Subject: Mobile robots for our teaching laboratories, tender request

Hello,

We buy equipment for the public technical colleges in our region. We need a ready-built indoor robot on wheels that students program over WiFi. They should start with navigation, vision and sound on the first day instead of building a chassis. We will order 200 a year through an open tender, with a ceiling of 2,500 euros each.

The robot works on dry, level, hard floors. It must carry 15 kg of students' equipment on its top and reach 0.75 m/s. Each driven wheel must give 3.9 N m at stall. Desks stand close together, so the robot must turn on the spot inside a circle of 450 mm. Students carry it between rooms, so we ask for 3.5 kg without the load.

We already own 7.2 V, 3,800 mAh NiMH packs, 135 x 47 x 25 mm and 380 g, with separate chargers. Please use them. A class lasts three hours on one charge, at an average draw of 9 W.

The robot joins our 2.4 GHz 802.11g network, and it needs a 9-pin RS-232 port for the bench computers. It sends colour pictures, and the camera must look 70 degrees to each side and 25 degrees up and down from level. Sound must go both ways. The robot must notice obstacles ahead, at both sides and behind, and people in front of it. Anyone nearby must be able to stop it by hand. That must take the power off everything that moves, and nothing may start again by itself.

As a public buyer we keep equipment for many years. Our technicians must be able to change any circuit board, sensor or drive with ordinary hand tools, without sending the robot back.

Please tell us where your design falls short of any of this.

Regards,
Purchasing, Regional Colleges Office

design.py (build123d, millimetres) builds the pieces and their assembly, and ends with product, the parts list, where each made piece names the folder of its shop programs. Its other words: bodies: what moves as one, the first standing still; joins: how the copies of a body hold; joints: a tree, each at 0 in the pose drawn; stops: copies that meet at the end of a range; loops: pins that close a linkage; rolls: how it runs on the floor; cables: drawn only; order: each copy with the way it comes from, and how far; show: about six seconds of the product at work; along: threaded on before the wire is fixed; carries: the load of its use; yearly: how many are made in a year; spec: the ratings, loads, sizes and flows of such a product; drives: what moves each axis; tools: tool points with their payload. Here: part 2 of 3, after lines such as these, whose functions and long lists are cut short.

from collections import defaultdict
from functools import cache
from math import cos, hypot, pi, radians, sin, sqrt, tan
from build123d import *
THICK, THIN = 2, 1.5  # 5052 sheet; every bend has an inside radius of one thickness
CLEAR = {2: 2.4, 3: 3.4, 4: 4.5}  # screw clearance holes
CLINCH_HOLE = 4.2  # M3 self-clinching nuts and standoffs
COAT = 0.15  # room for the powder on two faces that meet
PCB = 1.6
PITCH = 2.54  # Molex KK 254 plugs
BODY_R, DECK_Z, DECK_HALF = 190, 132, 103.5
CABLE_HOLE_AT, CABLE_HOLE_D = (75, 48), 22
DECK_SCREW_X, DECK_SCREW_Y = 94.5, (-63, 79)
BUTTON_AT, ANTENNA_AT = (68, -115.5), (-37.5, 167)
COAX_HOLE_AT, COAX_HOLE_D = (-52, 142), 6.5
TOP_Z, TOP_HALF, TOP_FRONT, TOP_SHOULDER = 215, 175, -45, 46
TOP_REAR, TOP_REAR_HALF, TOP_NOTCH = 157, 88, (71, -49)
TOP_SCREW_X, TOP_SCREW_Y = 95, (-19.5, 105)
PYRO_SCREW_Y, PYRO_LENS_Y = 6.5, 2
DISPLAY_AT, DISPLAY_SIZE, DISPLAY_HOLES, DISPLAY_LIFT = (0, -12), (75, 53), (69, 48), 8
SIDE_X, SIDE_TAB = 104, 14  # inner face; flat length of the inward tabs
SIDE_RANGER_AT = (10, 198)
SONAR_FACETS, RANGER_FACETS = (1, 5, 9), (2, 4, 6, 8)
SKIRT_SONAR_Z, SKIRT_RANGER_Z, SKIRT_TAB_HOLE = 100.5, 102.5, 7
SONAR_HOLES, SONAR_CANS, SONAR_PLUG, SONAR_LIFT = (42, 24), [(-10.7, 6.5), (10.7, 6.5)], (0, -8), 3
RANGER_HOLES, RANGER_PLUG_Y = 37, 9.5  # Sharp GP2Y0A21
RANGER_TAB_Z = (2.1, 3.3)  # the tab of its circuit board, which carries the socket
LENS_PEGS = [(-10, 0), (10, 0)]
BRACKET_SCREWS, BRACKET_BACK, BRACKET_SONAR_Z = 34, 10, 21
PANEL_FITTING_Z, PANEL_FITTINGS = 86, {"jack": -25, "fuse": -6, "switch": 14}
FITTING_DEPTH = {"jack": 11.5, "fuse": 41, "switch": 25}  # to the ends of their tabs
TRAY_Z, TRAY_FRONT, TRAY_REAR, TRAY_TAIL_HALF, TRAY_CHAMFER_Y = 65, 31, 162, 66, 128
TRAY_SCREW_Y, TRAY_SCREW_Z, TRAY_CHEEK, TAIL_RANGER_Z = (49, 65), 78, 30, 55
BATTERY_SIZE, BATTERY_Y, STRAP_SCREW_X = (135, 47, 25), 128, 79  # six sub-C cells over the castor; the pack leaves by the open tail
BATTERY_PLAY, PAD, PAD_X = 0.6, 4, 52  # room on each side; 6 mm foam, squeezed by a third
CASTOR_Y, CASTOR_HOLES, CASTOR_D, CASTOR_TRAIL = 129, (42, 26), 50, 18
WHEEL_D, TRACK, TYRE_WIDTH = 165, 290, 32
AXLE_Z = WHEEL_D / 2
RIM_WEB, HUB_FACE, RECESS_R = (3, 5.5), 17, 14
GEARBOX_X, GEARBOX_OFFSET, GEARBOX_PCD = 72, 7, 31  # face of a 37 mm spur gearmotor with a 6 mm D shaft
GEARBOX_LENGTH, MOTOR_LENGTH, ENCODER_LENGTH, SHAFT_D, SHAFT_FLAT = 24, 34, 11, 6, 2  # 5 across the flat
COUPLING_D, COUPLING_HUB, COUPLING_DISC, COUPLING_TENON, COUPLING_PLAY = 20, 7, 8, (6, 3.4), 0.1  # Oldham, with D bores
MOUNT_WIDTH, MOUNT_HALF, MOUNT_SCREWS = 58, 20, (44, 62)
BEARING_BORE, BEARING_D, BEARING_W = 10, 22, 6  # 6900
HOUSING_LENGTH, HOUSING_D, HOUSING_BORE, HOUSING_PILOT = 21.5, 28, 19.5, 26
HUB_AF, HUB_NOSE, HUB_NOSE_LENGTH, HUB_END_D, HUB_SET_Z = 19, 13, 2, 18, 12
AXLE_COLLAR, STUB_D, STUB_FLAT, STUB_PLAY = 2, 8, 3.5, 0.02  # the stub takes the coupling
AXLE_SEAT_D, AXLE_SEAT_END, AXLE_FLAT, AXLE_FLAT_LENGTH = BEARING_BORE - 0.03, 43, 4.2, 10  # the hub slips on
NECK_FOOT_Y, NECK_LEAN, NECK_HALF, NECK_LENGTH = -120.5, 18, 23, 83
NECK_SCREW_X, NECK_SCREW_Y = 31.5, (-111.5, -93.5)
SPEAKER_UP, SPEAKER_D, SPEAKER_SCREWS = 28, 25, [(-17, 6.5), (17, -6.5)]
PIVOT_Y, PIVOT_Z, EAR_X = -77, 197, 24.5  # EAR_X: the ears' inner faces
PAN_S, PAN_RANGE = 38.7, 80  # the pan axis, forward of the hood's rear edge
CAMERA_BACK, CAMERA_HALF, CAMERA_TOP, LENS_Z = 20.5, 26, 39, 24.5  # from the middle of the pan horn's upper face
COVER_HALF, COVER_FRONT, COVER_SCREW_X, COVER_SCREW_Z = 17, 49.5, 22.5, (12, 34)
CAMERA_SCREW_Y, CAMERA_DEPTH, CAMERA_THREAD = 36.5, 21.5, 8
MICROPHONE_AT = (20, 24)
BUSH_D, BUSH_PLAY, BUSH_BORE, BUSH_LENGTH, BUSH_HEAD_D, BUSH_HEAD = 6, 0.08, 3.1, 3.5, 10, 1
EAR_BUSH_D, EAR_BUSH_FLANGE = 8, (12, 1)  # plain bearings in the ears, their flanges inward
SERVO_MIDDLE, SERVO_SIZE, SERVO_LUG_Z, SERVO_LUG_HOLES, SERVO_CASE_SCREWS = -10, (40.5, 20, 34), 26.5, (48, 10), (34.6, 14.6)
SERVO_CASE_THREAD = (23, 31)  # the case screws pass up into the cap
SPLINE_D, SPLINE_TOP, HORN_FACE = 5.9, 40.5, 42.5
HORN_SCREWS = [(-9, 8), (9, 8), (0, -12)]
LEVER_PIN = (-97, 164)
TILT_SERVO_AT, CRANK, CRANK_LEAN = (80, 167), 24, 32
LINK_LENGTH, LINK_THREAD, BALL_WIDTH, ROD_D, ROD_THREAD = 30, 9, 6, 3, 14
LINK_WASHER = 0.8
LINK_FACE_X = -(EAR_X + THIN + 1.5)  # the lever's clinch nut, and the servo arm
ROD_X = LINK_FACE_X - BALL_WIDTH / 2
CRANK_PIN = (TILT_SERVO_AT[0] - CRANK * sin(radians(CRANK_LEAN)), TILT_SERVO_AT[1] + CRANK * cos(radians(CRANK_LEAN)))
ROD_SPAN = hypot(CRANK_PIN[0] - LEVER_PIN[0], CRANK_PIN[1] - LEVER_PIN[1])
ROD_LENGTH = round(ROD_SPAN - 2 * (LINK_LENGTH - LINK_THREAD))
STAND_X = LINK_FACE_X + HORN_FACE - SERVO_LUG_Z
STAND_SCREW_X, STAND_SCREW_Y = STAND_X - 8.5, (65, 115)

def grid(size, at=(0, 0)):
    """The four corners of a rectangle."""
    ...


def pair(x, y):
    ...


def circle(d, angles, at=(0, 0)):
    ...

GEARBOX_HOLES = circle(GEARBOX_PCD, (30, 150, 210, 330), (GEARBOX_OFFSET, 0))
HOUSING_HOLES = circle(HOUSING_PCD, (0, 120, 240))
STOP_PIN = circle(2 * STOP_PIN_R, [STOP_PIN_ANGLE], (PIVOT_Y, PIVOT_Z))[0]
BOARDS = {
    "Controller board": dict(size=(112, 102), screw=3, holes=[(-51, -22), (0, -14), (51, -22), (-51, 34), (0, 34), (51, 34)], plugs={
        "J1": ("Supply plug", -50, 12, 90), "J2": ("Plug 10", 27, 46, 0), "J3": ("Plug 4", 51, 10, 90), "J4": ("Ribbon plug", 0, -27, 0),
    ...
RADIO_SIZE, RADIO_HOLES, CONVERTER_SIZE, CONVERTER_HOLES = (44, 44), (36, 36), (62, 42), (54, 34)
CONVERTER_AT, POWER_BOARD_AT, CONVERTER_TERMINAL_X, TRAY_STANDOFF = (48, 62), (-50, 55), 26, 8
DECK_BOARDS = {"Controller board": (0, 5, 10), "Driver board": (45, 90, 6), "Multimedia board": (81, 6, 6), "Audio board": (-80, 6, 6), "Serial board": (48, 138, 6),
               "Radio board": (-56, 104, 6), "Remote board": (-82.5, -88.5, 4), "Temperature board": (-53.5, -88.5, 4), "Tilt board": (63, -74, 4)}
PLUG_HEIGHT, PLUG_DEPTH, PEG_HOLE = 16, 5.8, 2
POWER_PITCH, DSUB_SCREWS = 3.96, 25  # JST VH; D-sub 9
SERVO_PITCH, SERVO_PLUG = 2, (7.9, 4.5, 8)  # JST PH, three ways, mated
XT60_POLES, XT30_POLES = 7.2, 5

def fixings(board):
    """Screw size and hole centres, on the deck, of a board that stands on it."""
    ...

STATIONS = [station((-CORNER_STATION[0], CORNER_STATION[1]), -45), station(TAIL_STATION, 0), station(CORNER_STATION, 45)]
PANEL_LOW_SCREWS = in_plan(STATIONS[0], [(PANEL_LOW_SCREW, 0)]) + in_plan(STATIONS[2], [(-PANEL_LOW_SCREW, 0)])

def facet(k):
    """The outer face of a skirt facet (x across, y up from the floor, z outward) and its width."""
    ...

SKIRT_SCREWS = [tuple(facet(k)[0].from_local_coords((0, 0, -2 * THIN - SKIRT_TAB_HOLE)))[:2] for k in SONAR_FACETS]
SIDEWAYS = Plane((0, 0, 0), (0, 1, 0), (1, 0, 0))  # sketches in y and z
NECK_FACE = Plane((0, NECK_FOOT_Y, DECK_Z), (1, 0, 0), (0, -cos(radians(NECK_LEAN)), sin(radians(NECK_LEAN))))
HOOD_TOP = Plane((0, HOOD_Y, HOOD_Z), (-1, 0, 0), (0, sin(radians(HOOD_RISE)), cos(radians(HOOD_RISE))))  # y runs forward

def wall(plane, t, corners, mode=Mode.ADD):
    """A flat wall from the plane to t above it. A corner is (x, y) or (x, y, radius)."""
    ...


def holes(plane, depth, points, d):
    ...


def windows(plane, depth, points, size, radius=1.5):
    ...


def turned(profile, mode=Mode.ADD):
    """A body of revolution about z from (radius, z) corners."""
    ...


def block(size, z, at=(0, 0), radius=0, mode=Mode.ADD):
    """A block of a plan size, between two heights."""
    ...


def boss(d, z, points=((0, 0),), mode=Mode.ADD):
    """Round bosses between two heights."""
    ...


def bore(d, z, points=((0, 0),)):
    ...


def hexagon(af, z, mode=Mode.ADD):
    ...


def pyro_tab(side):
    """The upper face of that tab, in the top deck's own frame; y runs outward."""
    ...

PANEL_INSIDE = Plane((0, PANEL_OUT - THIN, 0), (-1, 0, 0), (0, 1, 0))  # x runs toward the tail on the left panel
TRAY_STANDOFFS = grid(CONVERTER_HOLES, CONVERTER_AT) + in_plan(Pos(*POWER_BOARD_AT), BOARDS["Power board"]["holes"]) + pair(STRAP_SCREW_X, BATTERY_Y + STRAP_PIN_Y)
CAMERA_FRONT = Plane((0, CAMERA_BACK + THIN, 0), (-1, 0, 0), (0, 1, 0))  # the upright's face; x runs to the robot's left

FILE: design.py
@cache
def make_castor_stud():
    with BuildPart() as stud:
        turned([(0, 0), (2, 0), (2, 9.5), (1.5, 10), (0, 10)])
    return stud.part


NUTS = {2: (4, 1.6), 3: (5.5, 2.4)}


@cache
def make_nut(d, af=None, high=None):
    af, high = (af, high) if af else NUTS[d]
    with BuildPart() as nut:
        hexagon(af, (0, high))
        corner, ease = af / sqrt(3) + 0.01, 0.05 * af
        turned([(d / 2, 0), (af / 2 - 0.05, 0), (corner, ease), (corner, high - ease), (af / 2 - 0.05, high), (d / 2, high)], Mode.INTERSECT)
    return nut.part


@cache
def make_lock_nut(d, af, flats, high):
    """With a nylon insert."""
    with BuildPart() as nut:
        add(make_nut(d, af, flats))
        turned([(d / 2, flats), (0.47 * af, flats), (0.47 * af, high - 0.07 * af), (0.4 * af, high), (d / 2, high)])
    return nut.part


@cache
def make_ring(inside, outside, high):
    """Washers, standoffs and bearing rings."""
    with BuildPart() as ring:
        boss(outside, (0, high))
        bore(inside, (0, high))
    return ring.part


@cache
def make_clinch_nut():
    with BuildPart() as nut:
        turned([(1.5, -0.9), (CLINCH_HOLE / 2, -0.9), (CLINCH_HOLE / 2, 0), (3.15, 0), (3.15, 1.5), (1.5, 1.5)])
    return nut.part


@cache
def make_grommet(hole):
    inside, seat, lip = hole / 2 - 1.5, hole / 2, hole / 2 + 1.5
    with BuildPart() as grommet:
        turned([(inside, -1.5), (seat, -1.5), (lip, -0.8), (lip, 0), (seat, 0), (seat, THICK), (lip, THICK), (lip, THICK + 0.8), (seat, THICK + 1.5), (inside, THICK + 1.5)])
    return grommet.part


@cache
def make_spacer(high):
    with BuildPart() as spacer:
        turned([(1.1, 0), (3.2, 0), (3.2, 1.5), (2.2, 2), (2.2, high), (1.1, high)])
    return spacer.part


@cache
def make_gearmotor():
    """Its origin lies on the output shaft, in the gearbox's face."""
    centre, tail = [(GEARBOX_OFFSET, 0)], -GEARBOX_LENGTH - MOTOR_LENGTH
    with BuildPart() as motor:
        boss(37.3, (-GEARBOX_LENGTH, 0), centre)
        boss(35.8, (tail, -GEARBOX_LENGTH), centre)
        chamfer(motor.edges().filter_by(GeomType.CIRCLE).group_by(Axis.Z)[0], 1)
        boss(12, (0, 6))
        bore(SHAFT_D + 0.05, (-10, 6))
        bore(3, (-6, 0), circle(GEARBOX_PCD, range(30, 360, 60), centre[0]))
    return motor.part


@cache
def make_encoder():
    with BuildPart() as encoder:
        boss(32, (-ENCODER_LENGTH, 0))
        fillet(encoder.edges().group_by(Axis.Z)[0], 2)
        block((8, 12), (-9, -2), (-17, 0))
    return encoder.part


@cache
def make_motor_shaft():
    with BuildPart() as shaft:
        boss(SHAFT_D - 0.02, (-10, 22))
        chamfer(shaft.edges().group_by(Axis.Z)[-1], 0.4)
        block((2, SHAFT_D), (8, 22), (SHAFT_FLAT + 1, 0), mode=Mode.SUBTRACT)
    return shaft.part


@cache
def make_coupling_hub(d, flat, turn):
    """Its back lies on z = 0. The set screw stands over the flat of the bore, and the tenon is turned from there."""
    with BuildPart() as hub:
        with BuildSketch(Plane.XY.offset(COUPLING_HUB)):
            Rectangle(COUPLING_D + 2, COUPLING_TENON[0], rotation=turn)
        extrude(amount=COUPLING_TENON[1])
        boss(COUPLING_D, (0, 2 * COUPLING_HUB), mode=Mode.INTERSECT)
        boss(COUPLING_D, (0, COUPLING_HUB))
        with BuildSketch():
            Circle(d / 2)
            split(bisect_by=Plane.YZ.offset(flat), keep=Keep.BOTTOM)
        extrude(amount=2 * COUPLING_HUB, mode=Mode.SUBTRACT)
        holes(SIDEWAYS, COUPLING_D, [(0, COUPLING_HUB / 2)], 4)
    return hub.part


@cache
def make_coupling_disc():
    """The motor's shaft ends in its middle hole, clear all round."""
    width, depth = COUPLING_TENON
    with BuildPart() as disc:
        boss(COUPLING_D, (COUPLING_PLAY, COUPLING_DISC - COUPLING_PLAY))
        block((COUPLING_D + 2, width), (0, depth + COUPLING_PLAY), mode=Mode.SUBTRACT)
        block((width, COUPLING_D + 2), (COUPLING_DISC - depth - COUPLING_PLAY, COUPLING_DISC), mode=Mode.SUBTRACT)
        bore(SHAFT_D + 3, (0, COUPLING_DISC))
    return disc.part


@cache
def make_ear_bush():
    """z = 0 is the face of its flange that lies on the ear."""
    with BuildPart() as bush:
        boss(EAR_BUSH_FLANGE[0], (-EAR_BUSH_FLANGE[1], 0))
        boss(EAR_BUSH_D + 0.04, (0, THIN))  # oversize for its H7 hole
        chamfer(bush.edges().group_by(Axis.Z)[-1], 0.3)
        bore(BUSH_D, (-EAR_BUSH_FLANGE[1], THIN))
    return bush.part


@cache
def make_servo():
    """Its origin lies on the output axis, in the case's bottom."""
    middle, top = (SERVO_MIDDLE, 0), SERVO_SIZE[2]
    with BuildPart() as servo:
        block(SERVO_SIZE[:2], (0, top), middle, 1.2)
        chamfer(servo.edges().group_by(Axis.Z)[-1], 1)
        block((53.6, 18), (SERVO_LUG_Z, SERVO_LUG_Z + 2.5), middle, 1.5)
        boss(14, (top, top + 2))
        bore(CLEAR[3], (SERVO_LUG_Z, SERVO_LUG_Z + 2.5), grid(SERVO_LUG_HOLES, middle))
        bore(2.2, (0, SERVO_CASE_THREAD[0]), grid(SERVO_CASE_SCREWS, middle))
        bore(2, SERVO_CASE_THREAD, grid(SERVO_CASE_SCREWS, middle))
        bore(SPLINE_D + 0.1, (top - 6, top + 2))
    return servo.part


@cache
def make_servo_output():
    with BuildPart() as spline:
        boss(SPLINE_D, (SERVO_SIZE[2] - 6, SPLINE_TOP))
        bore(3, (SPLINE_TOP - 7, SPLINE_TOP))
    return spline.part


@cache
def make_pan_horn():
    with BuildPart() as horn:
        boss(9, (37, HORN_FACE))
        boss(38, (HORN_FACE, HORN_FACE + 2.5))
        bore(SPLINE_D, (37, SPLINE_TOP))
        bore(3.2, (SPLINE_TOP, HORN_FACE + 2.5))
        bore(2, (HORN_FACE, HORN_FACE + 2.5), [(y, x) for x, y in HORN_SCREWS])
    return horn.part


@cache
def make_tilt_horn():
    with BuildPart() as horn:
        boss(10, (37, HORN_FACE))
        with BuildSketch(Plane.XY.offset(HORN_FACE - 3)):
            SlotCenterPoint((CRANK / 2, 0), (CRANK, 0), 8)
        extrude(amount=3)
        bore(SPLINE_D, (37, SPLINE_TOP))
        bore(3.2, (SPLINE_TOP, HORN_FACE))
        bore(3, (HORN_FACE - 3, HORN_FACE), [(CRANK, 0)])
    return horn.part


@cache
def make_ball_link():
    """The eye lies round z, and the threaded shank runs along x."""
    with BuildPart() as link:
        boss(10, (-1.8, 1.8))
        with BuildSketch(Plane.YZ.offset(4)):
            Circle(1.8)
        with BuildSketch(Plane.YZ.offset(LINK_LENGTH)):
            Circle(2.6)
        loft()
        Sphere(3.55, mode=Mode.SUBTRACT)
        holes(Plane.YZ.offset(LINK_LENGTH - LINK_THREAD - 3), LINK_THREAD + 3, [(0, 0)], ROD_D)
    return link.part


@cache
def make_link_ball():
    with BuildPart() as ball:
        Sphere(3.5)
        boss(5, (-BALL_WIDTH / 2, BALL_WIDTH / 2))
        block((8, 8), (-BALL_WIDTH / 2, BALL_WIDTH / 2), mode=Mode.INTERSECT)
        bore(3.05, (-4, 4))
    return ball.part


@cache
def make_castor_plate():
    """The castor's origin lies on the floor, on its swivel axis."""
    with BuildPart() as plate:
        block((54, 38), (TRAY_Z - 2, TRAY_Z), radius=5)
        turned([(0, TRAY_Z - 2), (16, TRAY_Z - 2), (16, TRAY_Z - 5), (14, TRAY_Z - 7), (4, TRAY_Z - 7), (4, TRAY_Z - 11.1), (7, TRAY_Z - 11.1), (7, TRAY_Z - 13), (0, TRAY_Z - 13)])
        bore(CLEAR[4], (TRAY_Z - 2, TRAY_Z), grid(CASTOR_HOLES))
    return plate.part


@cache
def make_castor_fork():
    crown, axle = TRAY_Z - 7, (CASTOR_TRAIL, CASTOR_D / 2)
    with BuildPart() as fork:
        boss(31, (crown - 4, crown))
        for x in (-13, 11):
            wall(SIDEWAYS.offset(x), 2, [(-8, crown - 2), (-8, crown - 8), (axle[0] - 5, axle[1] - 7, 5), (axle[0] + 8, axle[1] - 7, 5), (axle[0] + 6, axle[1] + 10, 10), (8, crown - 2)])
        for x, length, d in ((-13, 26, 6), (-16, 3, 10), (13, 3, 10)):
            with BuildSketch(SIDEWAYS.offset(x)):
                with Locations(axle):
                    Circle(d / 2)
            extrude(amount=length)
        bore(8.1, (crown - 4, crown))
    return fork.part


@cache
def make_castor_wheel():
    with BuildPart() as wheel:
        boss(CASTOR_D, (-10, 10))
        fillet(wheel.edges().filter_by(GeomType.CIRCLE), 5)
        boss(14, (-10.8, 10.8))
        bore(6.1, (-11, 11))
    return wheel.part


@cache
def make_battery():
    length, width, high = BATTERY_SIZE
    with BuildPart() as pack:
        with BuildSketch(Plane.YZ.offset(-length / 2)):
            with Locations((0, high / 2)):
                SlotOverall(width, high)
        extrude(amount=length)
        fillet(pack.faces().filter_by(Axis.X).edges(), 2)
    return pack.part


@cache
def make_battery_pad():  # drawn as squeezed
    with BuildPart() as pad:
        block((20, 20), (0, PAD))
    return pad.part


XT60_BODY, XT60_NOSE, XT60_MOUTH, XT60_ENTRY, XT60_GRIP = (15.6, 8.4), (13.4, 6), 13.4, 7, 9
XT60_MOUTH_FACE = Plane((0, XT60_MOUTH, XT60_BODY[1] / 2), (-1, 0, 0), (0, 1, 0))
UPRIGHT_PLUGS = {"Switch plug": (*XT60_BODY, 24), **dict.fromkeys(("Converter plug", "Inlet plug"), (10.2, 5.2, 19))}  # XT60 and XT30, mated


@cache
def make_battery_socket():  # XT60PW-M, lying on its board with its mouth toward +y
    with BuildPart() as socket:
        block((XT60_BODY[0], XT60_MOUTH + 5), (0, XT60_BODY[1]), (0, (XT60_MOUTH - 5) / 2))
        windows(XT60_MOUTH_FACE.offset(-XT60_ENTRY), XT60_ENTRY, [(0, 0)], XT60_NOSE, 1)
    return socket.part


@cache
def make_battery_plug():  # z = 0 is the socket's mouth
    with BuildPart() as plug:
        block(XT60_NOSE, (-XT60_ENTRY, 0), radius=1)
        block(XT60_BODY, (0, XT60_GRIP), radius=1.5)
    return plug.part


@cache
def make_upright_plug(kind):
    """An XT socket on its board with the cable half pushed home; the bevelled end keys it."""
    length, width, high = UPRIGHT_PLUGS[kind]
    with BuildPart() as plug:
        block((length, width), (0, high))
        chamfer(plug.edges().filter_by(Axis.Z).group_by(Axis.X)[0], width / 4)
    return plug.part


@cache
def make_ranger():
    """Sharp GP2Y0A21: z points the way it looks, y toward its plug."""
    with BuildPart() as ranger:
        with BuildSketch():
            SlotCenterToCenter(RANGER_HOLES, 7.5)
        extrude(amount=1.5)
        block((29.5, 13), (0, 6.3))
        block((29.5, 8.4), (6.3, 13.5), (0, -1))
        block((6, 8.4), (12, 13.5), (-2.5, -1), mode=Mode.SUBTRACT)
        bore(6, (12.3, 13.5), [(-10, -1)])
        block((10, 6), (12.3, 13.5), (8, -1), 2, Mode.SUBTRACT)
        bore(3.2, (0, 1.5), pair(RANGER_HOLES / 2, 0))
    return ranger.part


@cache
def make_ranger_tab():
    with BuildPart() as tab:
        block((10, 6), RANGER_TAB_Z, (0, RANGER_PLUG_Y))
    return tab.part


@cache
def make_ranger_plug():
    """The JST PH socket on that tab; its mouth faces +y."""
    seat = RANGER_TAB_Z[1]
    with BuildPart() as plug:
        block((8.5, 6), (seat, seat + 5.4), (0, RANGER_PLUG_Y), 0.5)
        block((6.9, 4), (seat + 0.7, seat + 4.7), (0, RANGER_PLUG_Y + 1), mode=Mode.SUBTRACT)
    return plug.part


@cache
def make_transducer():
    with BuildPart() as can:
        turned([(0, 0), (8, 0), (8, 11.5), (7.5, 12), (6.5, 12), (6.5, 8), (0, 8)])
    return can.part


@cache
def make_transducer_mesh():
    with BuildPart() as mesh:
        turned([(0, 8), (6.5, 8), (6.5, 11), (3.5, 11), (1, 10), (0, 11)])
    return mesh.part


@cache
def make_pyro_sensor():
    with BuildPart() as sensor:
        turned([(0, 0), (4.6, 0), (4.6, 0.5), (4.1, 0.5), (4.1, 4.5), (0, 4.5)])
    return sensor.part


@cache
def make_pyro_lens():
    with BuildPart() as lens:
        block((24, 24), (0, 6), radius=2.5)
        with Locations((0, 0, 2)):
            Sphere(12, arc_size1=0, align=None)
            Sphere(11.2, arc_size1=0, align=None, mode=Mode.SUBTRACT)
        bore(9.8, (0, 2))
        boss(PEG_HOLE + 0.08, (-PCB - 1, 0), LENS_PEGS)
    return lens.part


@cache
def make_plug(ways):
    """A Molex KK 254 header with its housing pushed home; the wires leave at the top."""
    width = ways * PITCH + 0.4
    with BuildPart() as plug:
        block((width, PLUG_DEPTH), (0, 3.2))
        block((width, PLUG_DEPTH - 1), (3.2, PLUG_HEIGHT), (0, -0.5))
        block((width - PITCH, 1), (3.2, 11), (0, PLUG_DEPTH / 2 - 0.5))
    return plug.part


@cache
def make_angled_plug():
    """The same lying down; the wires leave toward -y."""
    width = 4 * PITCH + 0.4
    with BuildPart() as plug:
        block((width, PLUG_HEIGHT - 2), (0, PLUG_DEPTH - 1), (0, -PLUG_HEIGHT / 2 - 1))
        block((width, 4), (0, PLUG_DEPTH))
    return plug.part


@cache
def make_servo_plug():
    """A shrouded JST PH header with its housing pushed home; the wires leave at the top, over the pins."""
    with BuildPart() as plug:
        block(SERVO_PLUG[:2], (0, SERVO_PLUG[2]), (0, -0.55))
    return plug.part


@cache
def make_power_plug(ways):  # JST VH
    with BuildPart() as plug:
        block((ways * POWER_PITCH, 6.8), (0, PLUG_HEIGHT))
        block((4, 1.6), (3, PLUG_HEIGHT - 2), (0, 4.2))
    return plug.part


@cache
def make_dsub_plug():  # D-sub 9, its mouth toward -y
    face = Plane((0, -9.1, 6.25), (1, 0, 0), (0, -1, 0))
    with BuildPart() as plug:
        block((30.8, 12), (0, 4), (0, -3.1))
        block((30.8, 4), (0, 12.5), (0, -7.1))
        block((17, 8), (4, 11), (0, -1.1))
        with BuildSketch(face):
            with BuildSketch(mode=Mode.PRIVATE) as shell:
                Trapezoid(17.8, 9.2, 80, rotation=180)
                fillet(shell.vertices(), 2.6)
            add(shell.sketch)
            offset(shell.sketch, -0.45, mode=Mode.SUBTRACT)
            with Locations(*pair(DSUB_SCREWS / 2, 0)):
                RegularPolygon(2.7, 6)
            with Locations(*[((k - 4) * 1.385, 1.42 * (-1) ** k) for k in range(9)]):
                Circle(0.5)
        extrude(amount=5.8)
    return plug.part


RIBBON_WAYS, RIBBON_PITCH, DISPLAY_PINS_Y, DISPLAY_PLUG_LENGTH = 20, 1.27, -24.5, 18


@cache
def make_ribbon_plug():
    with BuildPart() as plug:
        block((RIBBON_WAYS * RIBBON_PITCH + 7.6, 8.8), (0, 9))
        block((RIBBON_WAYS * RIBBON_PITCH + 4.6, 6), (9, PLUG_HEIGHT))
    return plug.part


@cache
def make_display_plug():
    """A right-angle header under the display's row of pins, with its housing pushed home; the ribbon leaves toward +y."""
    with BuildPart() as plug:
        block((RIBBON_WAYS * PITCH, PITCH), (-PITCH, 0), (0, DISPLAY_PINS_Y))
        block((RIBBON_WAYS * PITCH + 0.4, DISPLAY_PLUG_LENGTH - PITCH / 2), (-PITCH - 0.1, -0.1), (0, DISPLAY_PINS_Y + DISPLAY_PLUG_LENGTH / 2 + PITCH / 4))
    return plug.part


@cache
def make_display_board():
    with BuildPart() as board:
        block(DISPLAY_SIZE, (0, PCB))
        bore(CLEAR[2], (0, PCB), grid(DISPLAY_HOLES))
        boss(1.2, (PCB, PCB + 1.5), [((k - (RIBBON_WAYS - 1) / 2) * PITCH, DISPLAY_PINS_Y) for k in range(RIBBON_WAYS)])
    return board.part


DISPLAY_GLASS = (60, 33)


@cache
def make_display_bezel():
    with BuildPart() as bezel:
        block((71, 43), (PCB, 7.5), radius=0.8)
        block(DISPLAY_GLASS, (PCB, 7.5), mode=Mode.SUBTRACT)
    return bezel.part


@cache
def make_display_glass():
    with BuildPart() as glass:
        block(DISPLAY_GLASS, (PCB, 7))
    return glass.part


@cache
def make_module_board(size, pattern):
    with BuildPart() as board:
        block(size, (0, PCB), radius=1.5)
        bore(3.2, (0, PCB), grid(pattern))
    return board.part


@cache
def make_radio_can():
    with BuildPart() as can:
        block((28, 28), (PCB, PCB + 10), (0, 3), 1)
        boss(3, (PCB + 10, PCB + 12), [(4, 12)])
    return can.part


@cache
def make_converter_sink():
    with BuildPart() as sink:
        block((40, 38), (PCB, PCB + 15))
        for k in range(-3, 4):
            block((3.8, 38), (PCB + 4, PCB + 15), (5.4 * k, 0), mode=Mode.SUBTRACT)
    return sink.part


@cache
def make_converter_terminal():
    with BuildPart() as terminal:
        block((8, 12), (PCB, PCB + 10))
    return terminal.part


@cache
def make_speaker():
    """Its gasket face is z = 0, and the magnet lies behind."""
    with BuildPart() as speaker:
        with BuildSketch(Plane.XY.offset(-1.5)):
            SlotCenterPoint((0, 0), SPEAKER_SCREWS[1], 6)
        extrude(amount=1.5)
        turned([(0, -10), (8, -10), (8, -6), (14, -3), (14, 0), (0, 0)])
        turned([(0, 0), (12, 0), (11, -1), (10, -0.6), (4.5, -3), (2.5, -1.9), (0, -1.5)], Mode.SUBTRACT)
        bore(CLEAR[2], (-1.5, 0), SPEAKER_SCREWS)
    return speaker.part


@cache
def make_camera():
    """In the camera bracket's frame, its back against the upright."""
    depth = CAMERA_DEPTH
    with BuildPart() as camera:
        block((2 * (COVER_HALF - THIN) - 2, depth), (LENS_Z - 13, LENS_Z + 13), (1, CAMERA_BACK + THIN + depth / 2), 1.6)
        holes(SIDEWAYS.offset(COVER_HALF - THIN - CAMERA_THREAD), CAMERA_THREAD, [(CAMERA_SCREW_Y, LENS_Z)], 3)
    return camera.part


@cache
def make_camera_lens():
    with BuildPart() as lens:
        turned([(0, 0), (7, 0), (7, 4), (3.8, 4), (3.8, 5.6), (2, 5.6), (1.2, 4.8), (0, 5)])
    return lens.part


@cache
def make_microphone():
    with BuildPart() as capsule:
        boss(9.7, (0, 5))
        bore(6, (4.6, 5))
    return capsule.part


@cache
def make_button():
    """Panel fittings have their shoulder at z = 0 and their thread above it."""
    with BuildPart() as button:
        turned([(0, -16), (7, -16), (7, -2), (8, -2), (8, 0), (6, 0), (6, 8), (0, 8)])
        for x in (-3, 3):
            block((0.8, 2.8), (-22, -16), (x, 0))
    return button.part


@cache
def make_button_cap():
    with BuildPart() as cap:
        boss(13.5, (10, 18))
        fillet(cap.edges().group_by(Axis.Z)[-1], 1.5)
        boss(5, (8, 10))
    return cap.part


@cache
def make_main_switch():
    with BuildPart() as switch:
        block((15, 28), (-17, 0), radius=1)
        turned([(0, 0), (6, 0), (6, 7), (1.5, 7), (2.4, 14), (1.5, 15), (0, 15)])
        for y in (-10, 10):
            block((6.3, 0.8), (-FITTING_DEPTH["switch"], -17), (0, y))
    return switch.part


@cache
def make_fuse_holder():
    with BuildPart() as holder:
        turned([(0, -33), (5.5, -33), (5.5, -2), (7.5, -2), (7.5, 0), (6, 0), (6, 7), (5, 7), (5, 11), (0, 11)])
        for y in (-3, 3):
            block((6.3, 0.8), (-FITTING_DEPTH["fuse"], -33), (0, y))
    return holder.part


@cache
def make_charge_jack():
    with BuildPart() as jack:
        turned([(0, -13), (3.25, -13), (3.25, -8), (4, -8), (4, 0), (5, 0), (5, 2), (2.9, 2), (2.9, -7), (1, -7), (1, 0), (0, 0)])
    return jack.part


SMA_D, SMA_PITCH = 6.35, 0.706  # RP-SMA, 1/4-36


@cache
def make_antenna_socket():
    with BuildPart() as socket:
        hexagon(8, (-3, 0))
        boss(4, (-10, -3))
        boss(SMA_D, (0, 10))
    return socket.part


@cache
def make_antenna():
    with BuildPart() as antenna:
        with BuildSketch(Plane.XZ):
            with BuildLine():
                Polyline((0, 6), (SMA_D / 2, 6), (SMA_D / 2, 0), (5, 0), (5, 12), (5.6, 13), (5.6, 26), (5, 27), (6.3, 30), (6.5, 116), (3.9, 146), (3.2, 192))
                TangentArc((3.2, 192), (0, 195), tangent=(0, 1))
                Line((0, 195), (0, 6))
            make_face()
        revolve(axis=Axis.Z)
    return antenna.part


# ---------------------------------------------------------------- where every copy sits, and how it goes in
PLACES, BODIES, JOINS, STOP_PARTS, WIRES_LEAVE = defaultdict(list), defaultdict(list), [], [], {}
UP, DOWN = Vector(0, 0, 1), Vector(0, 0, -1)
FLIP = Rot(0, 180, 0)


def copy(piece, place, body="frame"):
    PLACES[piece].append(place)
    name = f"{piece}-{len(PLACES[piece])}"
    BODIES[body].append(name)
    return name


def normal(place):
    return place.z_axis.direction


def frame(origin, x, z):
    return Plane(origin, x, z).location


def put(names, way=None, travel=30):
    step = {"put": [names] if isinstance(names, str) else names}
    return [step if way is None else {**step, "from": [round(v, 6) for v in way], "travel": travel}]


def group(name, steps, way=None, travel=60):
    """Built aside, then brought in as one."""
    return [{"group": name, "steps": steps}, *put("@" + name, way, travel)]


def several(piece, face, points, z=0, body="frame", flipped=False):
    return [copy(piece, face * Pos(*p, z) * (FLIP if flipped else Pos()), body) for p in points]


def screws(d, length, face, points, grip=None, body="frame"):
    """Screws whose heads bear on a face; with a grip, each has a nut that far below."""
    steps = put(several(f"Screw M{d}x{length}", face, points, 0, body), normal(face), length + 4)
    return steps + (put(several(f"Nut M{d}", face, points, -grip, body, True), -normal(face), length - grip + 3) if grip else [])


def pressed(piece, sheet, face, points, body="frame", way=1):
    """Self-clinching nuts or standoffs in a sheet."""
    names = several(piece, face, points, 0, body)
    JOINS.extend([name, sheet, "press"] for name in names)
    return put(names, normal(face) * way, 6 if way > 0 else 16)


def level(z):
    return Pos(0, 0, z)


def underside(z):
    """A face that looks down, with x kept; points on it are given with y turned round."""
    return Pos(0, 0, z) * Rot(180, 0, 0)


def below(points):
    return [(x, -y) for x, y in points]


PLUG_MOUTHS = {"Angled plug": Pos(0, -PLUG_HEIGHT, 2.4) * Rot(90, 0, 0), "Battery socket": XT60_MOUTH_FACE.offset(XT60_GRIP).location,
               "Servo plug": level(SERVO_PLUG[2]), **{kind: level(size[2]) for kind, size in UPRIGHT_PLUGS.items()}}


def board(piece, place):
    """A circuit board with its plugs; gives its name and the steps that build it."""
    name = copy(piece, place)
    steps, under = put(name), BOARDS[piece].get("under")
    for reference, (kind, x, y, turn) in BOARDS[piece]["plugs"].items():
        seat = place * Pos(x, y, 0 if under else PCB) * (FLIP if under else Pos()) * Rot(0, 0, turn)
        plug, mouth = copy(kind, seat), PLUG_MOUTHS.get(kind, Pos(0, -0.5, PLUG_HEIGHT))
        JOINS.append([plug, name, "solder"])  # only the header is soldered; the housing, drawn in one with it, pulls off with its lead
        mate = [copy("Battery plug", seat * XT60_MOUTH_FACE.location)] if kind == "Battery socket" else []  # it is on the pack's leads, and goes in and out by hand
        steps += put([plug, *mate], normal(seat), 8)
        WIRES_LEAVE[name, reference] = seat * mouth
    return name, steps


def on_spacers(name, steps, face, points, lift, t, length):
    """A built board on nylon spacers over a sheet, with M2 screws and nuts; face is the sheet's, under the board's middle."""
    return (put(several("Nylon washer M2" if lift < 1 else f"Spacer {lift}", face, points), normal(face), 10) + group(name.lower(), steps, normal(face), 30)
            + screws(2, length, face * level(lift + PCB), points, lift + PCB + t))


def sonar(face):
    place = face * level(SONAR_LIFT)
    name, steps = board("Sonar board", place)
    for at in SONAR_CANS:
        can, mesh = (copy(piece, place * Pos(*at, PCB)) for piece in ("Transducer", "Transducer mesh"))
        JOINS.append([can, name, "solder"])
        steps += put([can, mesh], normal(face), 10)
    return on_spacers(name, steps, face, grid(SONAR_HOLES)[:2], SONAR_LIFT, THIN, 8)


def ranger(face, t, through=True):
    """through: its lead is soldered to the socket's pins on the back of the tab, and passes straight through the sheet. Otherwise it is plugged into the socket."""
    parts = [copy(piece, face) for piece in ("Ranger", "Ranger tab", "Ranger plug")]
    WIRES_LEAVE[parts[0]] = face * Pos(0, RANGER_PLUG_Y - 1.5) * (level(RANGER_TAB_Z[0]) * FLIP if through else level(RANGER_TAB_Z[1] + 2.7) * Rot(-90, 0, 0))
    return put(parts, normal(face)) + screws(3, 8, face * level(1.5), pair(RANGER_HOLES / 2, 0), 1.5 + t)


def panel_fitting(names, inner_face, t):
    """A switch or holder put through from behind, and its nut."""
    return put(names, -normal(inner_face), 30) + put(copy("Panel nut", inner_face * level(t)), normal(inner_face), 26)

def main_deck():
    deck, top, under = copy("Main deck", level(DECK_Z - THICK)), level(DECK_Z), underside(DECK_Z - THICK)
    steps = put(deck) + pressed("Clinch nut", deck, under, below([(STAND_SCREW_X, y) for y in STAND_SCREW_Y]))
    for piece, (_, _, lift) in DECK_BOARDS.items():
        screw, points = fixings(piece)
        if screw == 3:
            steps += pressed(f"Standoff M3x{lift + THICK}", deck, level(DECK_Z - THICK), points, way=-1)
    steps += put(several("Cable grommet", top, pair(*CABLE_HOLE_AT), -THICK) + several("Coax grommet", top, [COAX_HOLE_AT], -THICK), UP, 8)
    for piece, (x, y, lift) in DECK_BOARDS.items():
        place, (screw, points) = Pos(x, y, DECK_Z + lift), fixings(piece)
        if piece == "Radio board":
            steps += put([copy(part, place) for part in (piece, "Radio can")] + [copy("Radio plug", place * Pos(0, -17, PCB))], UP)
            WIRES_LEAVE["radio"], WIRES_LEAVE["radio coax"] = place * Pos(0, -17.5, PCB + PLUG_HEIGHT), place * Pos(4, 12, PCB + 12)
        elif screw == 3:
            name, built = board(piece, place)
            steps += group(name.lower(), built, UP, 30)
        else:
            steps += on_spacers(*board(piece, place), Pos(x, y, DECK_Z), BOARDS[piece]["holes"], lift, THICK, 10)
        if screw == 3:
            steps += screws(3, 6, level(DECK_Z + lift + PCB), points)
    button, socket = (Pos(*at, DECK_Z - THICK) for at in (BUTTON_AT, ANTENNA_AT))
    steps += put(copy("Stop button", button), DOWN) + put(copy("Panel nut", button * level(THICK)), UP, 12) + put(copy("Stop button cap", button), UP, 10)
    steps += put(copy("Antenna socket", socket), DOWN) + put(copy("Antenna nut", socket * level(THICK)), UP, 12)
    WIRES_LEAVE["button"], WIRES_LEAVE["antenna"] = button * level(-22) * FLIP, socket * level(-10) * FLIP
    return steps


def skirt():
    name = copy("Skirt", Pos())
    steps = put(name) + pressed("Clinch nut", name, underside(DECK_Z - THICK - THIN), below(SKIRT_SCREWS))
    for k in RANGER_FACETS:
        steps += ranger(facet(k)[0].location * Pos(0, SKIRT_RANGER_Z) * Rot(0, 0, 90), THIN)
    for k in SONAR_FACETS:
        steps += sonar(facet(k)[0].location * Pos(0, SKIRT_SONAR_Z))
    return group("skirt", steps, DOWN) + screws(3, 6, level(DECK_Z), SKIRT_SCREWS)


def axle_frame(side, x):
    """On the axle: z outward, x toward the tail."""
    return frame((side * x, 0, AXLE_Z), (0, 1, 0), (side, 0, 0))


def side_unit(side, hand):
    """A side plate with its bearings, axle, coupling and gearmotor. It comes in from the side, onto the tray's tongue."""
    body, out, inner, gearbox = f"{hand} wheel", Vector(side, 0, 0), axle_frame(side, SIDE_X), axle_frame(side, GEARBOX_X)
    plate = copy(f"{hand.title()} side plate", Pos(side * SIDE_X, 0, 0))
    steps = put(plate) + pressed("Clinch nut", plate, underside(DECK_Z - 2 * THICK), [(side * DECK_SCREW_X, -y) for y in DECK_SCREW_Y])
    steps += pressed("Clinch nut", plate, underside(TOP_Z - 2 * THICK), [(side * TOP_SCREW_X, -y) for y in TOP_SCREW_Y])
    housing = copy("Bearing housing", inner)
    bearings = [[copy("Bearing outer ring", inner * level(z)), copy("Bearing inner ring", inner * level(z), body)] for z in (0, HOUSING_LENGTH - BEARING_W)]
    JOINS.extend([outer, housing, "press"] for outer, _ in bearings)
    built = put(housing) + put(bearings[0], -out, 10) + put(copy("Bearing spacer", inner * level(BEARING_W), body), out, 20) + put(bearings[1], out, 10)
    steps += group(f"{hand} bearings", built, out, 10) + screws(3, 8, inner * Rot(180, 0, 0), below(HOUSING_HOLES))
    steps += put(copy("Axle", inner, body), -out, 65) + put(copy("Wheel hub", inner * level(HOUSING_LENGTH) * Rot(0, 0, -90), body), out, 45)
    steps += put(copy("Set screw M4x5", inner * Pos(AXLE_FLAT + 5, 0, HOUSING_LENGTH + HUB_SET_Z) * Rot(0, 90, 0), body), (0, 1, 0), 8)
    mount, tail = copy("Motor mount", gearbox), gearbox * Pos(GEARBOX_OFFSET, 0, -GEARBOX_LENGTH - MOTOR_LENGTH)
    built = put(mount) + pressed("Clinch nut", mount, inner * level(-THICK) * FLIP, grid(MOUNT_SCREWS))
    near, far = (inner * level(-AXLE_COLLAR - z) for z in (0, 2 * COUPLING_HUB + COUPLING_DISC))
    built += put([copy("Gearmotor", gearbox), copy("Encoder", tail), copy("Motor shaft", gearbox, body)], -out) + screws(3, 6, gearbox * level(THICK), GEARBOX_HOLES)
    coupling = [copy("Motor coupling hub", far, body), copy("Coupling disc", far * level(COUPLING_HUB), body), copy("Axle coupling hub", near * Rot(180, 0, 0), body)]
    built += put(coupling, out, 20) + put(copy("Set screw M4x5", far * Pos(SHAFT_FLAT + 5, 0, COUPLING_HUB / 2) * Rot(0, 90, 0), body), (0, 1, 0), 30)
    steps += group(f"{hand} motor", built, -out, 30) + screws(3, 6, inner * level(THICK), grid(MOUNT_SCREWS))
    steps += put(copy("Set screw M4x5", near * Pos(STUB_FLAT + 5, 0, -COUPLING_HUB / 2) * Rot(0, 90, 0), body), (0, 1, 0), 30)
    steps += ranger(frame((side * (SIDE_X + THICK), *SIDE_RANGER_AT), (0, -side, 0), out), THICK)
    WIRES_LEAVE[hand, "encoder"] = tail * Pos(-21, 0, -5.5) * Rot(0, -90, 0) * Rot(0, 0, 90)
    WIRES_LEAVE[hand, "motor"] = tail * Pos(17.9, 0, 5) * Rot(0, 90, 0) * Rot(0, 0, 90)
    steps = [{"group": f"{hand} side", "steps": steps}, {"put": [f"@{hand} side"], "path": [[side * 10, 0, 0], [0, -2, 0], [side * 125, 0, 0]]}]
    steps += screws(3, 6, level(DECK_Z), [(side * DECK_SCREW_X, y) for y in DECK_SCREW_Y])
    return steps + screws(3, 6, frame((side * (SIDE_X + THICK), 0, TRAY_SCREW_Z), (0, 1, 0), out), [(y, 0) for y in TRAY_SCREW_Y])


def tray():
    """With its rear panels it carries the whole battery circuit, which is wired and plugged on the bench, from above."""
    name, top, castor = copy("Tray", level(TRAY_Z)), level(TRAY_Z + THICK), Pos(0, CASTOR_Y, 0)
    steps = put(name) + pressed("Clinch nut", name, top, PANEL_LOW_SCREWS) + pressed(f"Standoff M3x{TRAY_STANDOFF}", name, level(TRAY_Z), TRAY_STANDOFFS, way=-1)
    for side in (-1, 1):
        steps += pressed("Clinch nut", name, frame((side * (SIDE_X - COAT - THICK), 0, TRAY_SCREW_Z), (0, 1, 0), (-side, 0, 0)), [(y, 0) for y in TRAY_SCREW_Y])
    steps += ranger(frame((0, TRAY_REAR + 2 * THICK, TAIL_RANGER_Z), (-1, 0, 0), (0, 1, 0)), THICK, False)
    wheel = castor * Pos(0, CASTOR_TRAIL, CASTOR_D / 2) * Rot(0, 90, 0)
    studs = below(grid(CASTOR_HOLES, (0, CASTOR_Y)))
    steps += pressed("Castor stud", name, underside(TRAY_Z + THICK), studs, way=-1)
    steps += put([copy("Castor plate", castor), copy("Castor fork", castor, "castor fork"), copy("Castor wheel", wheel, "castor wheel")], DOWN)
    steps += put(several("Castor nut", underside(TRAY_Z - 2), studs), DOWN, 8)
    supply, converter = (Pos(*at, TRAY_Z + TRAY_STANDOFF) for at in (POWER_BOARD_AT, CONVERTER_AT))
    steps += group("power board", board("Power board", supply)[1], UP, 30) + screws(3, 6, supply * level(PCB), BOARDS["Power board"]["holes"])
    module, *fittings = copy("Converter board", converter), copy("Converter sink", converter), *several("Converter terminal", converter, pair(CONVERTER_TERMINAL_X, 0))
    JOINS.extend([name, module, "solder"] for name in fittings)
    steps += put([module, *fittings], UP)
    steps += screws(3, 6, converter * level(PCB), grid(CONVERTER_HOLES))
    for end, x in (("in", -CONVERTER_TERMINAL_X), ("out", CONVERTER_TERMINAL_X)):
        WIRES_LEAVE["converter", end] = converter * Pos(x, 0, PCB + 10) * Rot(0, 0, 90)
    seat = top * Pos(0, BATTERY_Y)
    steps += put(copy("Battery", seat), UP)
    strap, pads = copy("Battery strap", seat), several("Battery pad", seat, pair(PAD_X, 0), BATTERY_SIZE[2])
    JOINS.extend([pad, strap, "glue"] for pad in pads)
    steps += group("battery strap", put(strap) + pressed("Clinch nut", strap, seat * level(THIN), pair(STRAP_SCREW_X, 0)) + put(pads, DOWN), UP, 30)
    steps += screws(3, 6, underside(TRAY_Z), pair(STRAP_SCREW_X, -BATTERY_Y))
    return group("tray", steps + rear_panels(), DOWN, 70)


def rear_panels():
    steps, feet = [], pair(BRACKET_SCREWS / 2, 0)
    for place, hand, screw in ((STATIONS[0], "right", PANEL_LOW_SCREWS[0]), (STATIONS[2], "left", PANEL_LOW_SCREWS[1])):
        panel = copy(f"{hand.title()} rear panel", place)
        built = put(panel) + pressed("Clinch nut", panel, place * underside(DECK_Z - THICK - THIN), feet)
        if hand == "right":
            seats = {name: place * PANEL_INSIDE.location * Pos(-x, PANEL_FITTING_Z) for name, x in PANEL_FITTINGS.items()}
            built += panel_fitting(copy("Main switch", seats["switch"]), seats["switch"], THIN) + panel_fitting(copy("Fuse holder", seats["fuse"]), seats["fuse"], THIN)
            built += put(copy("Charge jack", seats["jack"] * level(THIN)), normal(seats["jack"]), 20) + put(copy("Jack nut", seats["jack"] * FLIP), -normal(seats["jack"]), 16)
            for name, depth in FITTING_DEPTH.items():
                WIRES_LEAVE[name] = seats[name] * level(-depth) * FLIP
        else:
            seat = place * PANEL_INSIDE.location * Pos(PANEL_FITTINGS["fuse"], PANEL_FITTING_Z)
            built += panel_fitting(copy("Start button", seat), seat, THIN) + put(copy("Start button cap", seat), normal(seat), 10)
            WIRES_LEAVE["start"] = seat * level(-22) * FLIP
        steps += group(f"{hand} rear panel", built, place.y_axis.direction, 50) + screws(3, 6, underside(TRAY_Z - THIN), below([screw]))
    return steps


def rear_sonars():
    """The screws of the two corner brackets also hold the rear panels to the deck."""
    steps, feet = [], pair(BRACKET_SCREWS / 2, 0)
    for k, place in enumerate(STATIONS):
        steps += put(copy("Sonar bracket", place * level(DECK_Z)), UP) + screws(3, 8, place * level(DECK_Z + THIN), feet, THIN + THICK if k == 1 else None)
        steps += sonar(place * frame((0, -BRACKET_BACK, DECK_Z + BRACKET_SONAR_Z), (-1, 0, 0), (0, 1, 0)))
    return steps


PAN_SERVO = HOOD_TOP.location * frame((0, PAN_S, -THIN), (0, 1, 0), (0, 0, -1))
CAMERA = HOOD_TOP.location * Pos(0, PAN_S, -THIN - HORN_FACE)
TILT_SERVO = frame((LINK_FACE_X + HORN_FACE, *TILT_SERVO_AT), (0, -1, 0), (-1, 0, 0))


def camera_box():
    horn, bracket = copy("Pan horn", PAN_SERVO, "camera"), copy("Camera bracket", CAMERA, "camera")
    face, forward = CAMERA * CAMERA_FRONT.location, CAMERA.y_axis.direction
    steps = put(horn) + put(bracket, normal(CAMERA), 12) + screws(2, 4, CAMERA * level(THIN), HORN_SCREWS, body="camera")
    microphone = copy("Microphone", face * Pos(*MICROPHONE_AT), "camera")
    JOINS.append([microphone, bracket, "glue"])
    side = CAMERA * SIDEWAYS.offset(COVER_HALF).location
    built = put(copy("Camera cover", CAMERA, "camera")) + put([copy("Camera", CAMERA, "camera"), copy("Camera lens", face * Pos(0, LENS_Z, CAMERA_DEPTH), "camera")], -forward, 40)
    built += screws(3, 8, side, [(CAMERA_SCREW_Y, LENS_Z)], body="camera")
    steps += put(microphone, forward, 10) + group("camera", built, forward, 20)
    steps += screws(2, 6, face * level(THIN), [(-COVER_SCREW_X, z) for z in COVER_SCREW_Z], 2 * THIN, "camera")
    return horn, steps


def head():
    neck, hood = copy("Neck", Pos()), copy("Hood", Pos(), "head")
    steps = put(neck)
    for side in (-1, 1):
        steps += pressed("Clinch nut", neck, frame((side * (NECK_HALF - THIN), PIVOT_Y, PIVOT_Z), (0, 1, 0), (-side, 0, 0)), [(0, 0)])
    face = NECK_FACE.location * Pos(0, SPEAKER_UP)
    steps += put(copy("Speaker", face * level(-THIN)), -normal(face), 40) + screws(2, 6, face, SPEAKER_SCREWS, THIN + 1.5)
    WIRES_LEAVE["speaker"] = face * level(-THIN - 10) * FLIP
    steps = group("neck", steps, UP, 20) + screws(2, 6, level(DECK_Z + THIN), [p for y in NECK_SCREW_Y for p in pair(NECK_SCREW_X, y)], THIN + THICK)
    output, down = copy("Servo output", PAN_SERVO, "camera"), normal(PAN_SERVO)
    built = put(hood) + pressed("Clinch nut", hood, frame((-EAR_X - THIN, *LEVER_PIN), (0, 1, 0), (-1, 0, 0)), [(0, 0)], "head")
    for side in (-1, 1):
        bush = copy("Ear bush", frame((side * EAR_X, PIVOT_Y, PIVOT_Z), (0, 1, 0), (side, 0, 0)), "head")
        JOINS.append([bush, hood, "press"])
        built += put(bush, (-side, 0, 0), 6)
    built += pressed("Standoff M3x8", hood, frame((EAR_X + THIN, *STOP_PIN), (0, 1, 0), (-1, 0, 0)), [(0, 0)], "head", -1)
    STOP_PARTS.extend([f"Standoff M3x8-{len(PLACES['Standoff M3x8'])}", neck])
    case_screws = several("Servo case screw", HOOD_TOP.location, grid(SERVO_CASE_SCREWS[::-1], (0, PAN_S + SERVO_MIDDLE)), body="head")  # in place of the servo's own, shorter ones
    built += put([copy("Servo", PAN_SERVO, "head"), output], HOOD_TOP.y_dir, 95) + put(case_screws, normal(HOOD_TOP.location), 34)
    horn, box = camera_box()
    JOINS.append([horn, output, "press"])  # a 25-tooth spline and its centre screw, drawn round
    built += group("camera box", box, down, 50) + screws(3, 10, PAN_SERVO * level(HORN_FACE + 2.5), [(0, 0)], body="camera")
    cheeks = [frame((side * NECK_HALF, PIVOT_Y, PIVOT_Z), (0, 1, 0), (side, 0, 0)) for side in (-1, 1)]
    steps += group("head", built, UP, 70)
    for cheek in cheeks:
        steps += put(copy("Pivot bush", cheek), normal(cheek), 8) + screws(3, 8, cheek * level(BUSH_LENGTH + BUSH_HEAD), [(0, 0)])
    return steps


def tilt_drive():
    left = Vector(1, 0, 0)
    output, horn = copy("Servo output", TILT_SERVO, "tilt crank"), copy("Tilt horn", TILT_SERVO * Rot(0, 0, 90 - CRANK_LEAN), "tilt crank")
    JOINS.append([horn, output, "press"])  # a 25-tooth spline and its centre screw, drawn round
    built = put(copy("Servo stand", Pos(STAND_X, TILT_SERVO_AT[0] - SERVO_MIDDLE, DECK_Z))) + put([copy("Servo", TILT_SERVO), output], -left, 40)
    built += screws(3, 8, TILT_SERVO * level(SERVO_LUG_Z + 2.5), grid(SERVO_LUG_HOLES, (SERVO_MIDDLE, 0)), 2.5 + THIN)
    built += put(horn, -left, 10) + screws(3, 6, TILT_SERVO * level(HORN_FACE), [(0, 0)], body="tilt crank")
    steps = group("tilt servo", built, UP, 50) + screws(3, 6, level(DECK_Z + THIN), [(STAND_SCREW_X, y) for y in STAND_SCREW_Y])
    pins = {"head": Vector(ROD_X, *LEVER_PIN), "tilt crank": Vector(ROD_X, *CRANK_PIN)}
    along = (pins["tilt crank"] - pins["head"]).normalized()
    built, fixed = put(copy("Push rod", frame(pins["head"] + along * (ROD_SPAN - ROD_LENGTH) / 2, left, along), "push rod")), []
    for (body, pin), way in zip(pins.items(), (along, -along)):
        eye = frame(pin, way, -left)
        built += put(copy("Nut M3", frame(pin + way * LINK_LENGTH, way.cross(left), way), "push rod"), -way, 15)  # locks the link
        built += put([copy("Ball link", eye, "push rod"), copy("Link ball", eye, body)], -way, 15)
        fixed += put(copy("Link washer", eye * level(BALL_WIDTH / 2), body), -left, 4) + screws(3, 10, eye * level(BALL_WIDTH / 2 + LINK_WASHER), [(0, 0)], body=body)
    return steps + group("push rod", built, -left, 8) + fixed


def top_deck():
    place = level(TOP_Z - THICK)
    steps, seat = put(copy("Top deck", place)), Pos(*DISPLAY_AT, TOP_Z)
    *module, header = (copy(piece, seat * level(DISPLAY_LIFT)) for piece in ("Display board", "Display bezel", "Display glass", "Display plug"))
    JOINS.append([header, module[0], "solder"])  # only the header is soldered; the housing, drawn in one with it, pulls off with its ribbon
    steps += on_spacers("Display", put(module) + put(header, DOWN, 8), seat, grid(DISPLAY_HOLES), DISPLAY_LIFT, THICK, 14)
    for side in (-1, 1):
        face = place * pyro_tab(side) * Pos(0, PYRO_SCREW_Y + SONAR_HOLES[1] / 2) * Rot(0, 0, 180)
        name, built = board("Pyro board", face * level(0.3))
        sensor, lens = (copy(piece, face * Pos(0, PYRO_LENS_Y, 0.3 + PCB)) for piece in ("Pyro sensor", "Pyro lens"))
        JOINS.extend([[sensor, name, "solder"], [lens, name, "press"]])  # its two pegs are pushed through and melted over behind the board
        built += put(sensor, normal(face), 12) + put(lens, normal(face), 12)
        steps += on_spacers(name, built, face, grid(SONAR_HOLES)[:2], 0.3, THICK, 6)
    return group("top deck", steps, UP, 70) + screws(3, 6, level(TOP_Z), [p for y in TOP_SCREW_Y for p in pair(TOP_SCREW_X, y)])


def wheel(side, hand):
    body, out = f"{hand} wheel", Vector(side, 0, 0)
    place = axle_frame(side, TRACK / 2) * Rot(0, 0, 90 * side)
    rim, tyre = copy("Rim", place, body), copy("Tyre", place, body)
    JOINS.append([rim, f"Wheel hub-{len(PLACES['Rim'])}", "press"])
    steps = put([rim, tyre], out, 45) + put(copy("Wheel washer", place * level(RIM_WEB[1]), body), out, 20)
    return steps + put(copy("Wheel nut", place * level(RIM_WEB[1] + 2), body), out, 16)  # tightened to 6 N m above its running torque, on washer, hub, inner rings, spacer and collar


# Set screws, and the screws of gearboxes, housings, pivots, horns, links and neck, go in with medium thread-locker.
ORDER = main_deck() + skirt() + tray() + rear_sonars() + side_unit(-1, "right") + side_unit(1, "left") + head() + tilt_drive() + top_deck() + wheel(-1, "right") + wheel(1, "left")
ORDER += put(copy("Antenna", Pos(*ANTENNA_AT, DECK_Z + 3)), UP, 10)

# ---------------------------------------------------------------- wiring
RED, WHITE, BLUE, BLACK, YELLOW = (f"{colour} plastic" for colour in ("#c01828", "#ececec", "#2038a8", "#181818", "#e0b020"))
TWO, THREE, FOUR = (RED, BLACK), (RED, WHITE, BLUE), (RED, WHITE, BLUE, BLACK)
TWIST, FAN_OUT = 45, 22  # length of one twist; length over which the wires spread to their pins


def route(corners, reach=16):
    """Points 1 mm apart along straight runs with eased corners."""
    legs = [(b - a).length for a, b in zip(corners, corners[1:])]
    room = [leg * (0.9 if k in (0, len(legs) - 1) else 0.5) for k, leg in enumerate(legs)]
    fine = [corners[0]]
    for k, corner in enumerate(corners[1:-1]):
        ease = min(reach, room[k], room[k + 1])
        a, b = corner + (corners[k] - corner).normalized() * ease, corner + (corners[k + 2] - corner).normalized() * ease
        fine += [a * (1 - s / 12) ** 2 + corner * (2 * s / 12 * (1 - s / 12)) + b * (s / 12) ** 2 for s in range(13)]
    fine.append(corners[-1])
    points, ahead = [fine[0]], 1
    for a, b in zip(fine, fine[1:]):
        while ahead <= (b - a).length:
            points.append(a + (b - a).normalized() * ahead)
            ahead += 1
        ahead -= (b - a).length
    return points[:-1] + [fine[-1]]


def wire(d, finish, points, step=6):
    last = len(points) - 1
    marks = [round(k * last / (last // step)) for k in range(last // step + 1)]
    tidy = lambda v: [round(c, 2) for c in v]
    return {"d": d, "finish": finish, "through": [["frame", tidy(points[k]), tidy((points[min(k + 1, last)] - points[max(k - 1, 0)]).normalized())] for k in marks]}


def lead(colours, start, end, *via, d=1.4, pitch=(PITCH, PITCH), rise=12):
    """Twisted wires from one plug to another. A pitch of 0 leaves that end as a bundle."""
    points = route([start.position, start.position + normal(start) * rise, *map(Vector, via), end.position + normal(end) * rise, end.position])
    last, across, strands = len(points) - 1, start.x_axis.direction, [[] for _ in colours]
    bundle = d / 2 / sin(pi / len(colours)) if len(colours) > 1 else 0
    for k, point in enumerate(points):
        along = (points[min(k + 1, last)] - points[max(k - 1, 0)]).normalized()
        across = (across - along * across.dot(along)).normalized()
        run, plug, spacing = (k, start, pitch[0]) if k < last / 2 else (last - k, end, pitch[1])
        spread = (1 + cos(pi * min(run / FAN_OUT, 1))) / 2 if spacing else 0
        for n, strand in enumerate(strands):
            phase = 2 * pi * (n / len(colours) + k / TWIST)
            twisted = (across * cos(phase) + along.cross(across) * sin(phase)) * bundle
            strand.append(point + twisted * (1 - spread) + plug.x_axis.direction * (spacing * (n - (len(colours) - 1) / 2) * spread))
    return [wire(d, colour, strand) for colour, strand in zip(colours, strands)]


def plug(piece, reference="J1", number=1):
    return WIRES_LEAVE[f"{piece} board-{number}", reference]


def port(number):
    return plug("Controller", f"J{number}")


def ranger_lead(number, to, *via, rise=12):
    return lead(THREE, WIRES_LEAVE[f"Ranger-{number}"], port(to), *via, pitch=(0, PITCH), rise=rise)


def power(start, end, *via):
    return lead([RED], start, end, *via, d=BATTERY_WIRE, rise=14)


def tab(name, y):
    return WIRES_LEAVE[name] * Pos(0, y)


def on(body, place, point, way):
    """A cable's point and direction, given in a frame on a body."""
    return [body, list((place * Pos(*point)).position), list(((place * Pos(*way)).position - place.position).normalized())]


def fixed(point, way):
    return on("frame", Pos(), point, way)


def pin(place, offset):
    return on("frame", place, (offset, 0, 0), (0, 0, -1))


def head_leads():
    """The pan servo's lead follows the hood; those of camera and microphone pass under the pan axis. All cross the tilt axis in a free loop, with slack for the 9 mm that it takes up."""
    hood, cables = HOOD_TOP.location, []
    for k, colour in ((-1, "#5a3418 plastic"), (0, RED), (1, "#e07818 plastic")):
        z = -5.5 + 1.1 * k
        cables.append({"d": 1.1, "finish": colour, "through": [
            on("head", hood, (0, PAN_S + 10.3, z), (0, 1, 0)), on("head", hood, (-6.5, PAN_S + 16.5, z), (-1, 0, 0)), on("head", hood, (-13, PAN_S + 10, z), (0, -1, 0)),
            on("head", hood, (-14, 16, z), (-0.1, -1, 0)), on("head", hood, (-21, 1, z - 5), (0, -1, -0.8)), on("head", hood, (-18 + k, -7, -30), (0.1, 0, -1)),
            on("head", Pos(), (15 + k, -66, 205), (0, 0.2, -1)), fixed((15 + k, -55, 172), (0, 1, 0)), fixed((12 + k, -39, 182), (0, 1, 0)),
            pin(port(22), k * SERVO_PITCH)]})
    sources = [((x, 33, LENS_Z - 13), colour, plug("Multimedia", "J2"), x * 2) for x, colour in zip((-1.9, -0.6, 0.6, 1.9), FOUR)]
    sources += [((x - MICROPHONE_AT[0], CAMERA_BACK + 4, MICROPHONE_AT[1] - 4.7), colour, plug("Audio", "J3"), x * 2) for x, colour in zip((-0.6, 0.6), TWO)]
    for k, (start, colour, end, offset) in enumerate(sources):
        lane = 1.1 * (k - 2.5)
        through = [on("camera", CAMERA, start, (0, 0, -1)), on("camera", CAMERA, (start[0] * 0.8, start[1] - 6, -6), (0, -1, -0.8)), on("camera", CAMERA, (lane, 6, -11), (0, -1, -0.2)),
                   on("head", Pos(), (27, -115, 204 + lane), (1, 0.5, -0.2)), on("head", Pos(), (36, -88, 197 + lane), (0, 1, 0)), fixed((38, -56, 190 + lane), (0.2, 1, 0.2))]
        through += [fixed((66, -30, 186 + lane), (1, 0.6, -0.4))] if k < 4 else [fixed((24, -14, 196 + lane), (-1, 0.2, 0)), fixed((-56, -14, 192 + lane), (-1, 0, -0.3))]
        cables.append({"d": 1.1, "finish": colour, "through": [*through, pin(end, offset)]})
    return cables


def ribbon():
    """Its cores are parted and crimped into the display's housing. It leaves toward the tail, turns under the housing, and runs over the deck to the notch."""
    radius, front, end = 3, TOP_NOTCH[1] - 7, port(4).position
    turn = Vector(0, DISPLAY_AT[1] + DISPLAY_PINS_Y + DISPLAY_PLUG_LENGTH + 3, TOP_Z + DISPLAY_LIFT - PITCH / 2 - radius)
    points = [turn + Vector(0, y, radius) for y in (-3, -2, -1)] + [turn + Vector(0, y, z) for y, z in circle(2 * radius, range(90, -90, -20))]
    points += route([turn - UP * radius, Vector(0, front + 16, turn.Z - radius), Vector(0, front, turn.Z + radius), Vector(0, front, 190), Vector(0, end.Y, 190), end], 12)
    pitches = [RIBBON_PITCH + (PITCH - RIBBON_PITCH) * (1 + cos(pi * min(k / 40, 1))) / 2 for k in range(len(points))]
    return [wire(1, RED if k == 0 else "#a4a6ac plastic", [p + Vector((k - (RIBBON_WAYS - 1) / 2) * pitch, 0, 0) for p, pitch in zip(points, pitches)], 3) for k in range(RIBBON_WAYS)]


BATTERY_LEADS = frame((BATTERY_SIZE[0] / 2, BATTERY_Y - 16, TRAY_Z + THICK + BATTERY_SIZE[2] / 2), (0, 0, 1), (1, 0, 0))
TILT_SERVO_LEAD = TILT_SERVO * Pos(SERVO_MIDDLE + SERVO_SIZE[0] / 2, 0, 4) * Rot(0, 90, 0) * Rot(0, 0, 90)
SWITCH_OUT, SWITCH_BACK = (plug("Power", "J2") * Pos(side * XT60_POLES / 2, 0) for side in (1, -1))
VH, BATTERY_WIRE = (POWER_PITCH, POWER_PITCH), 2.8
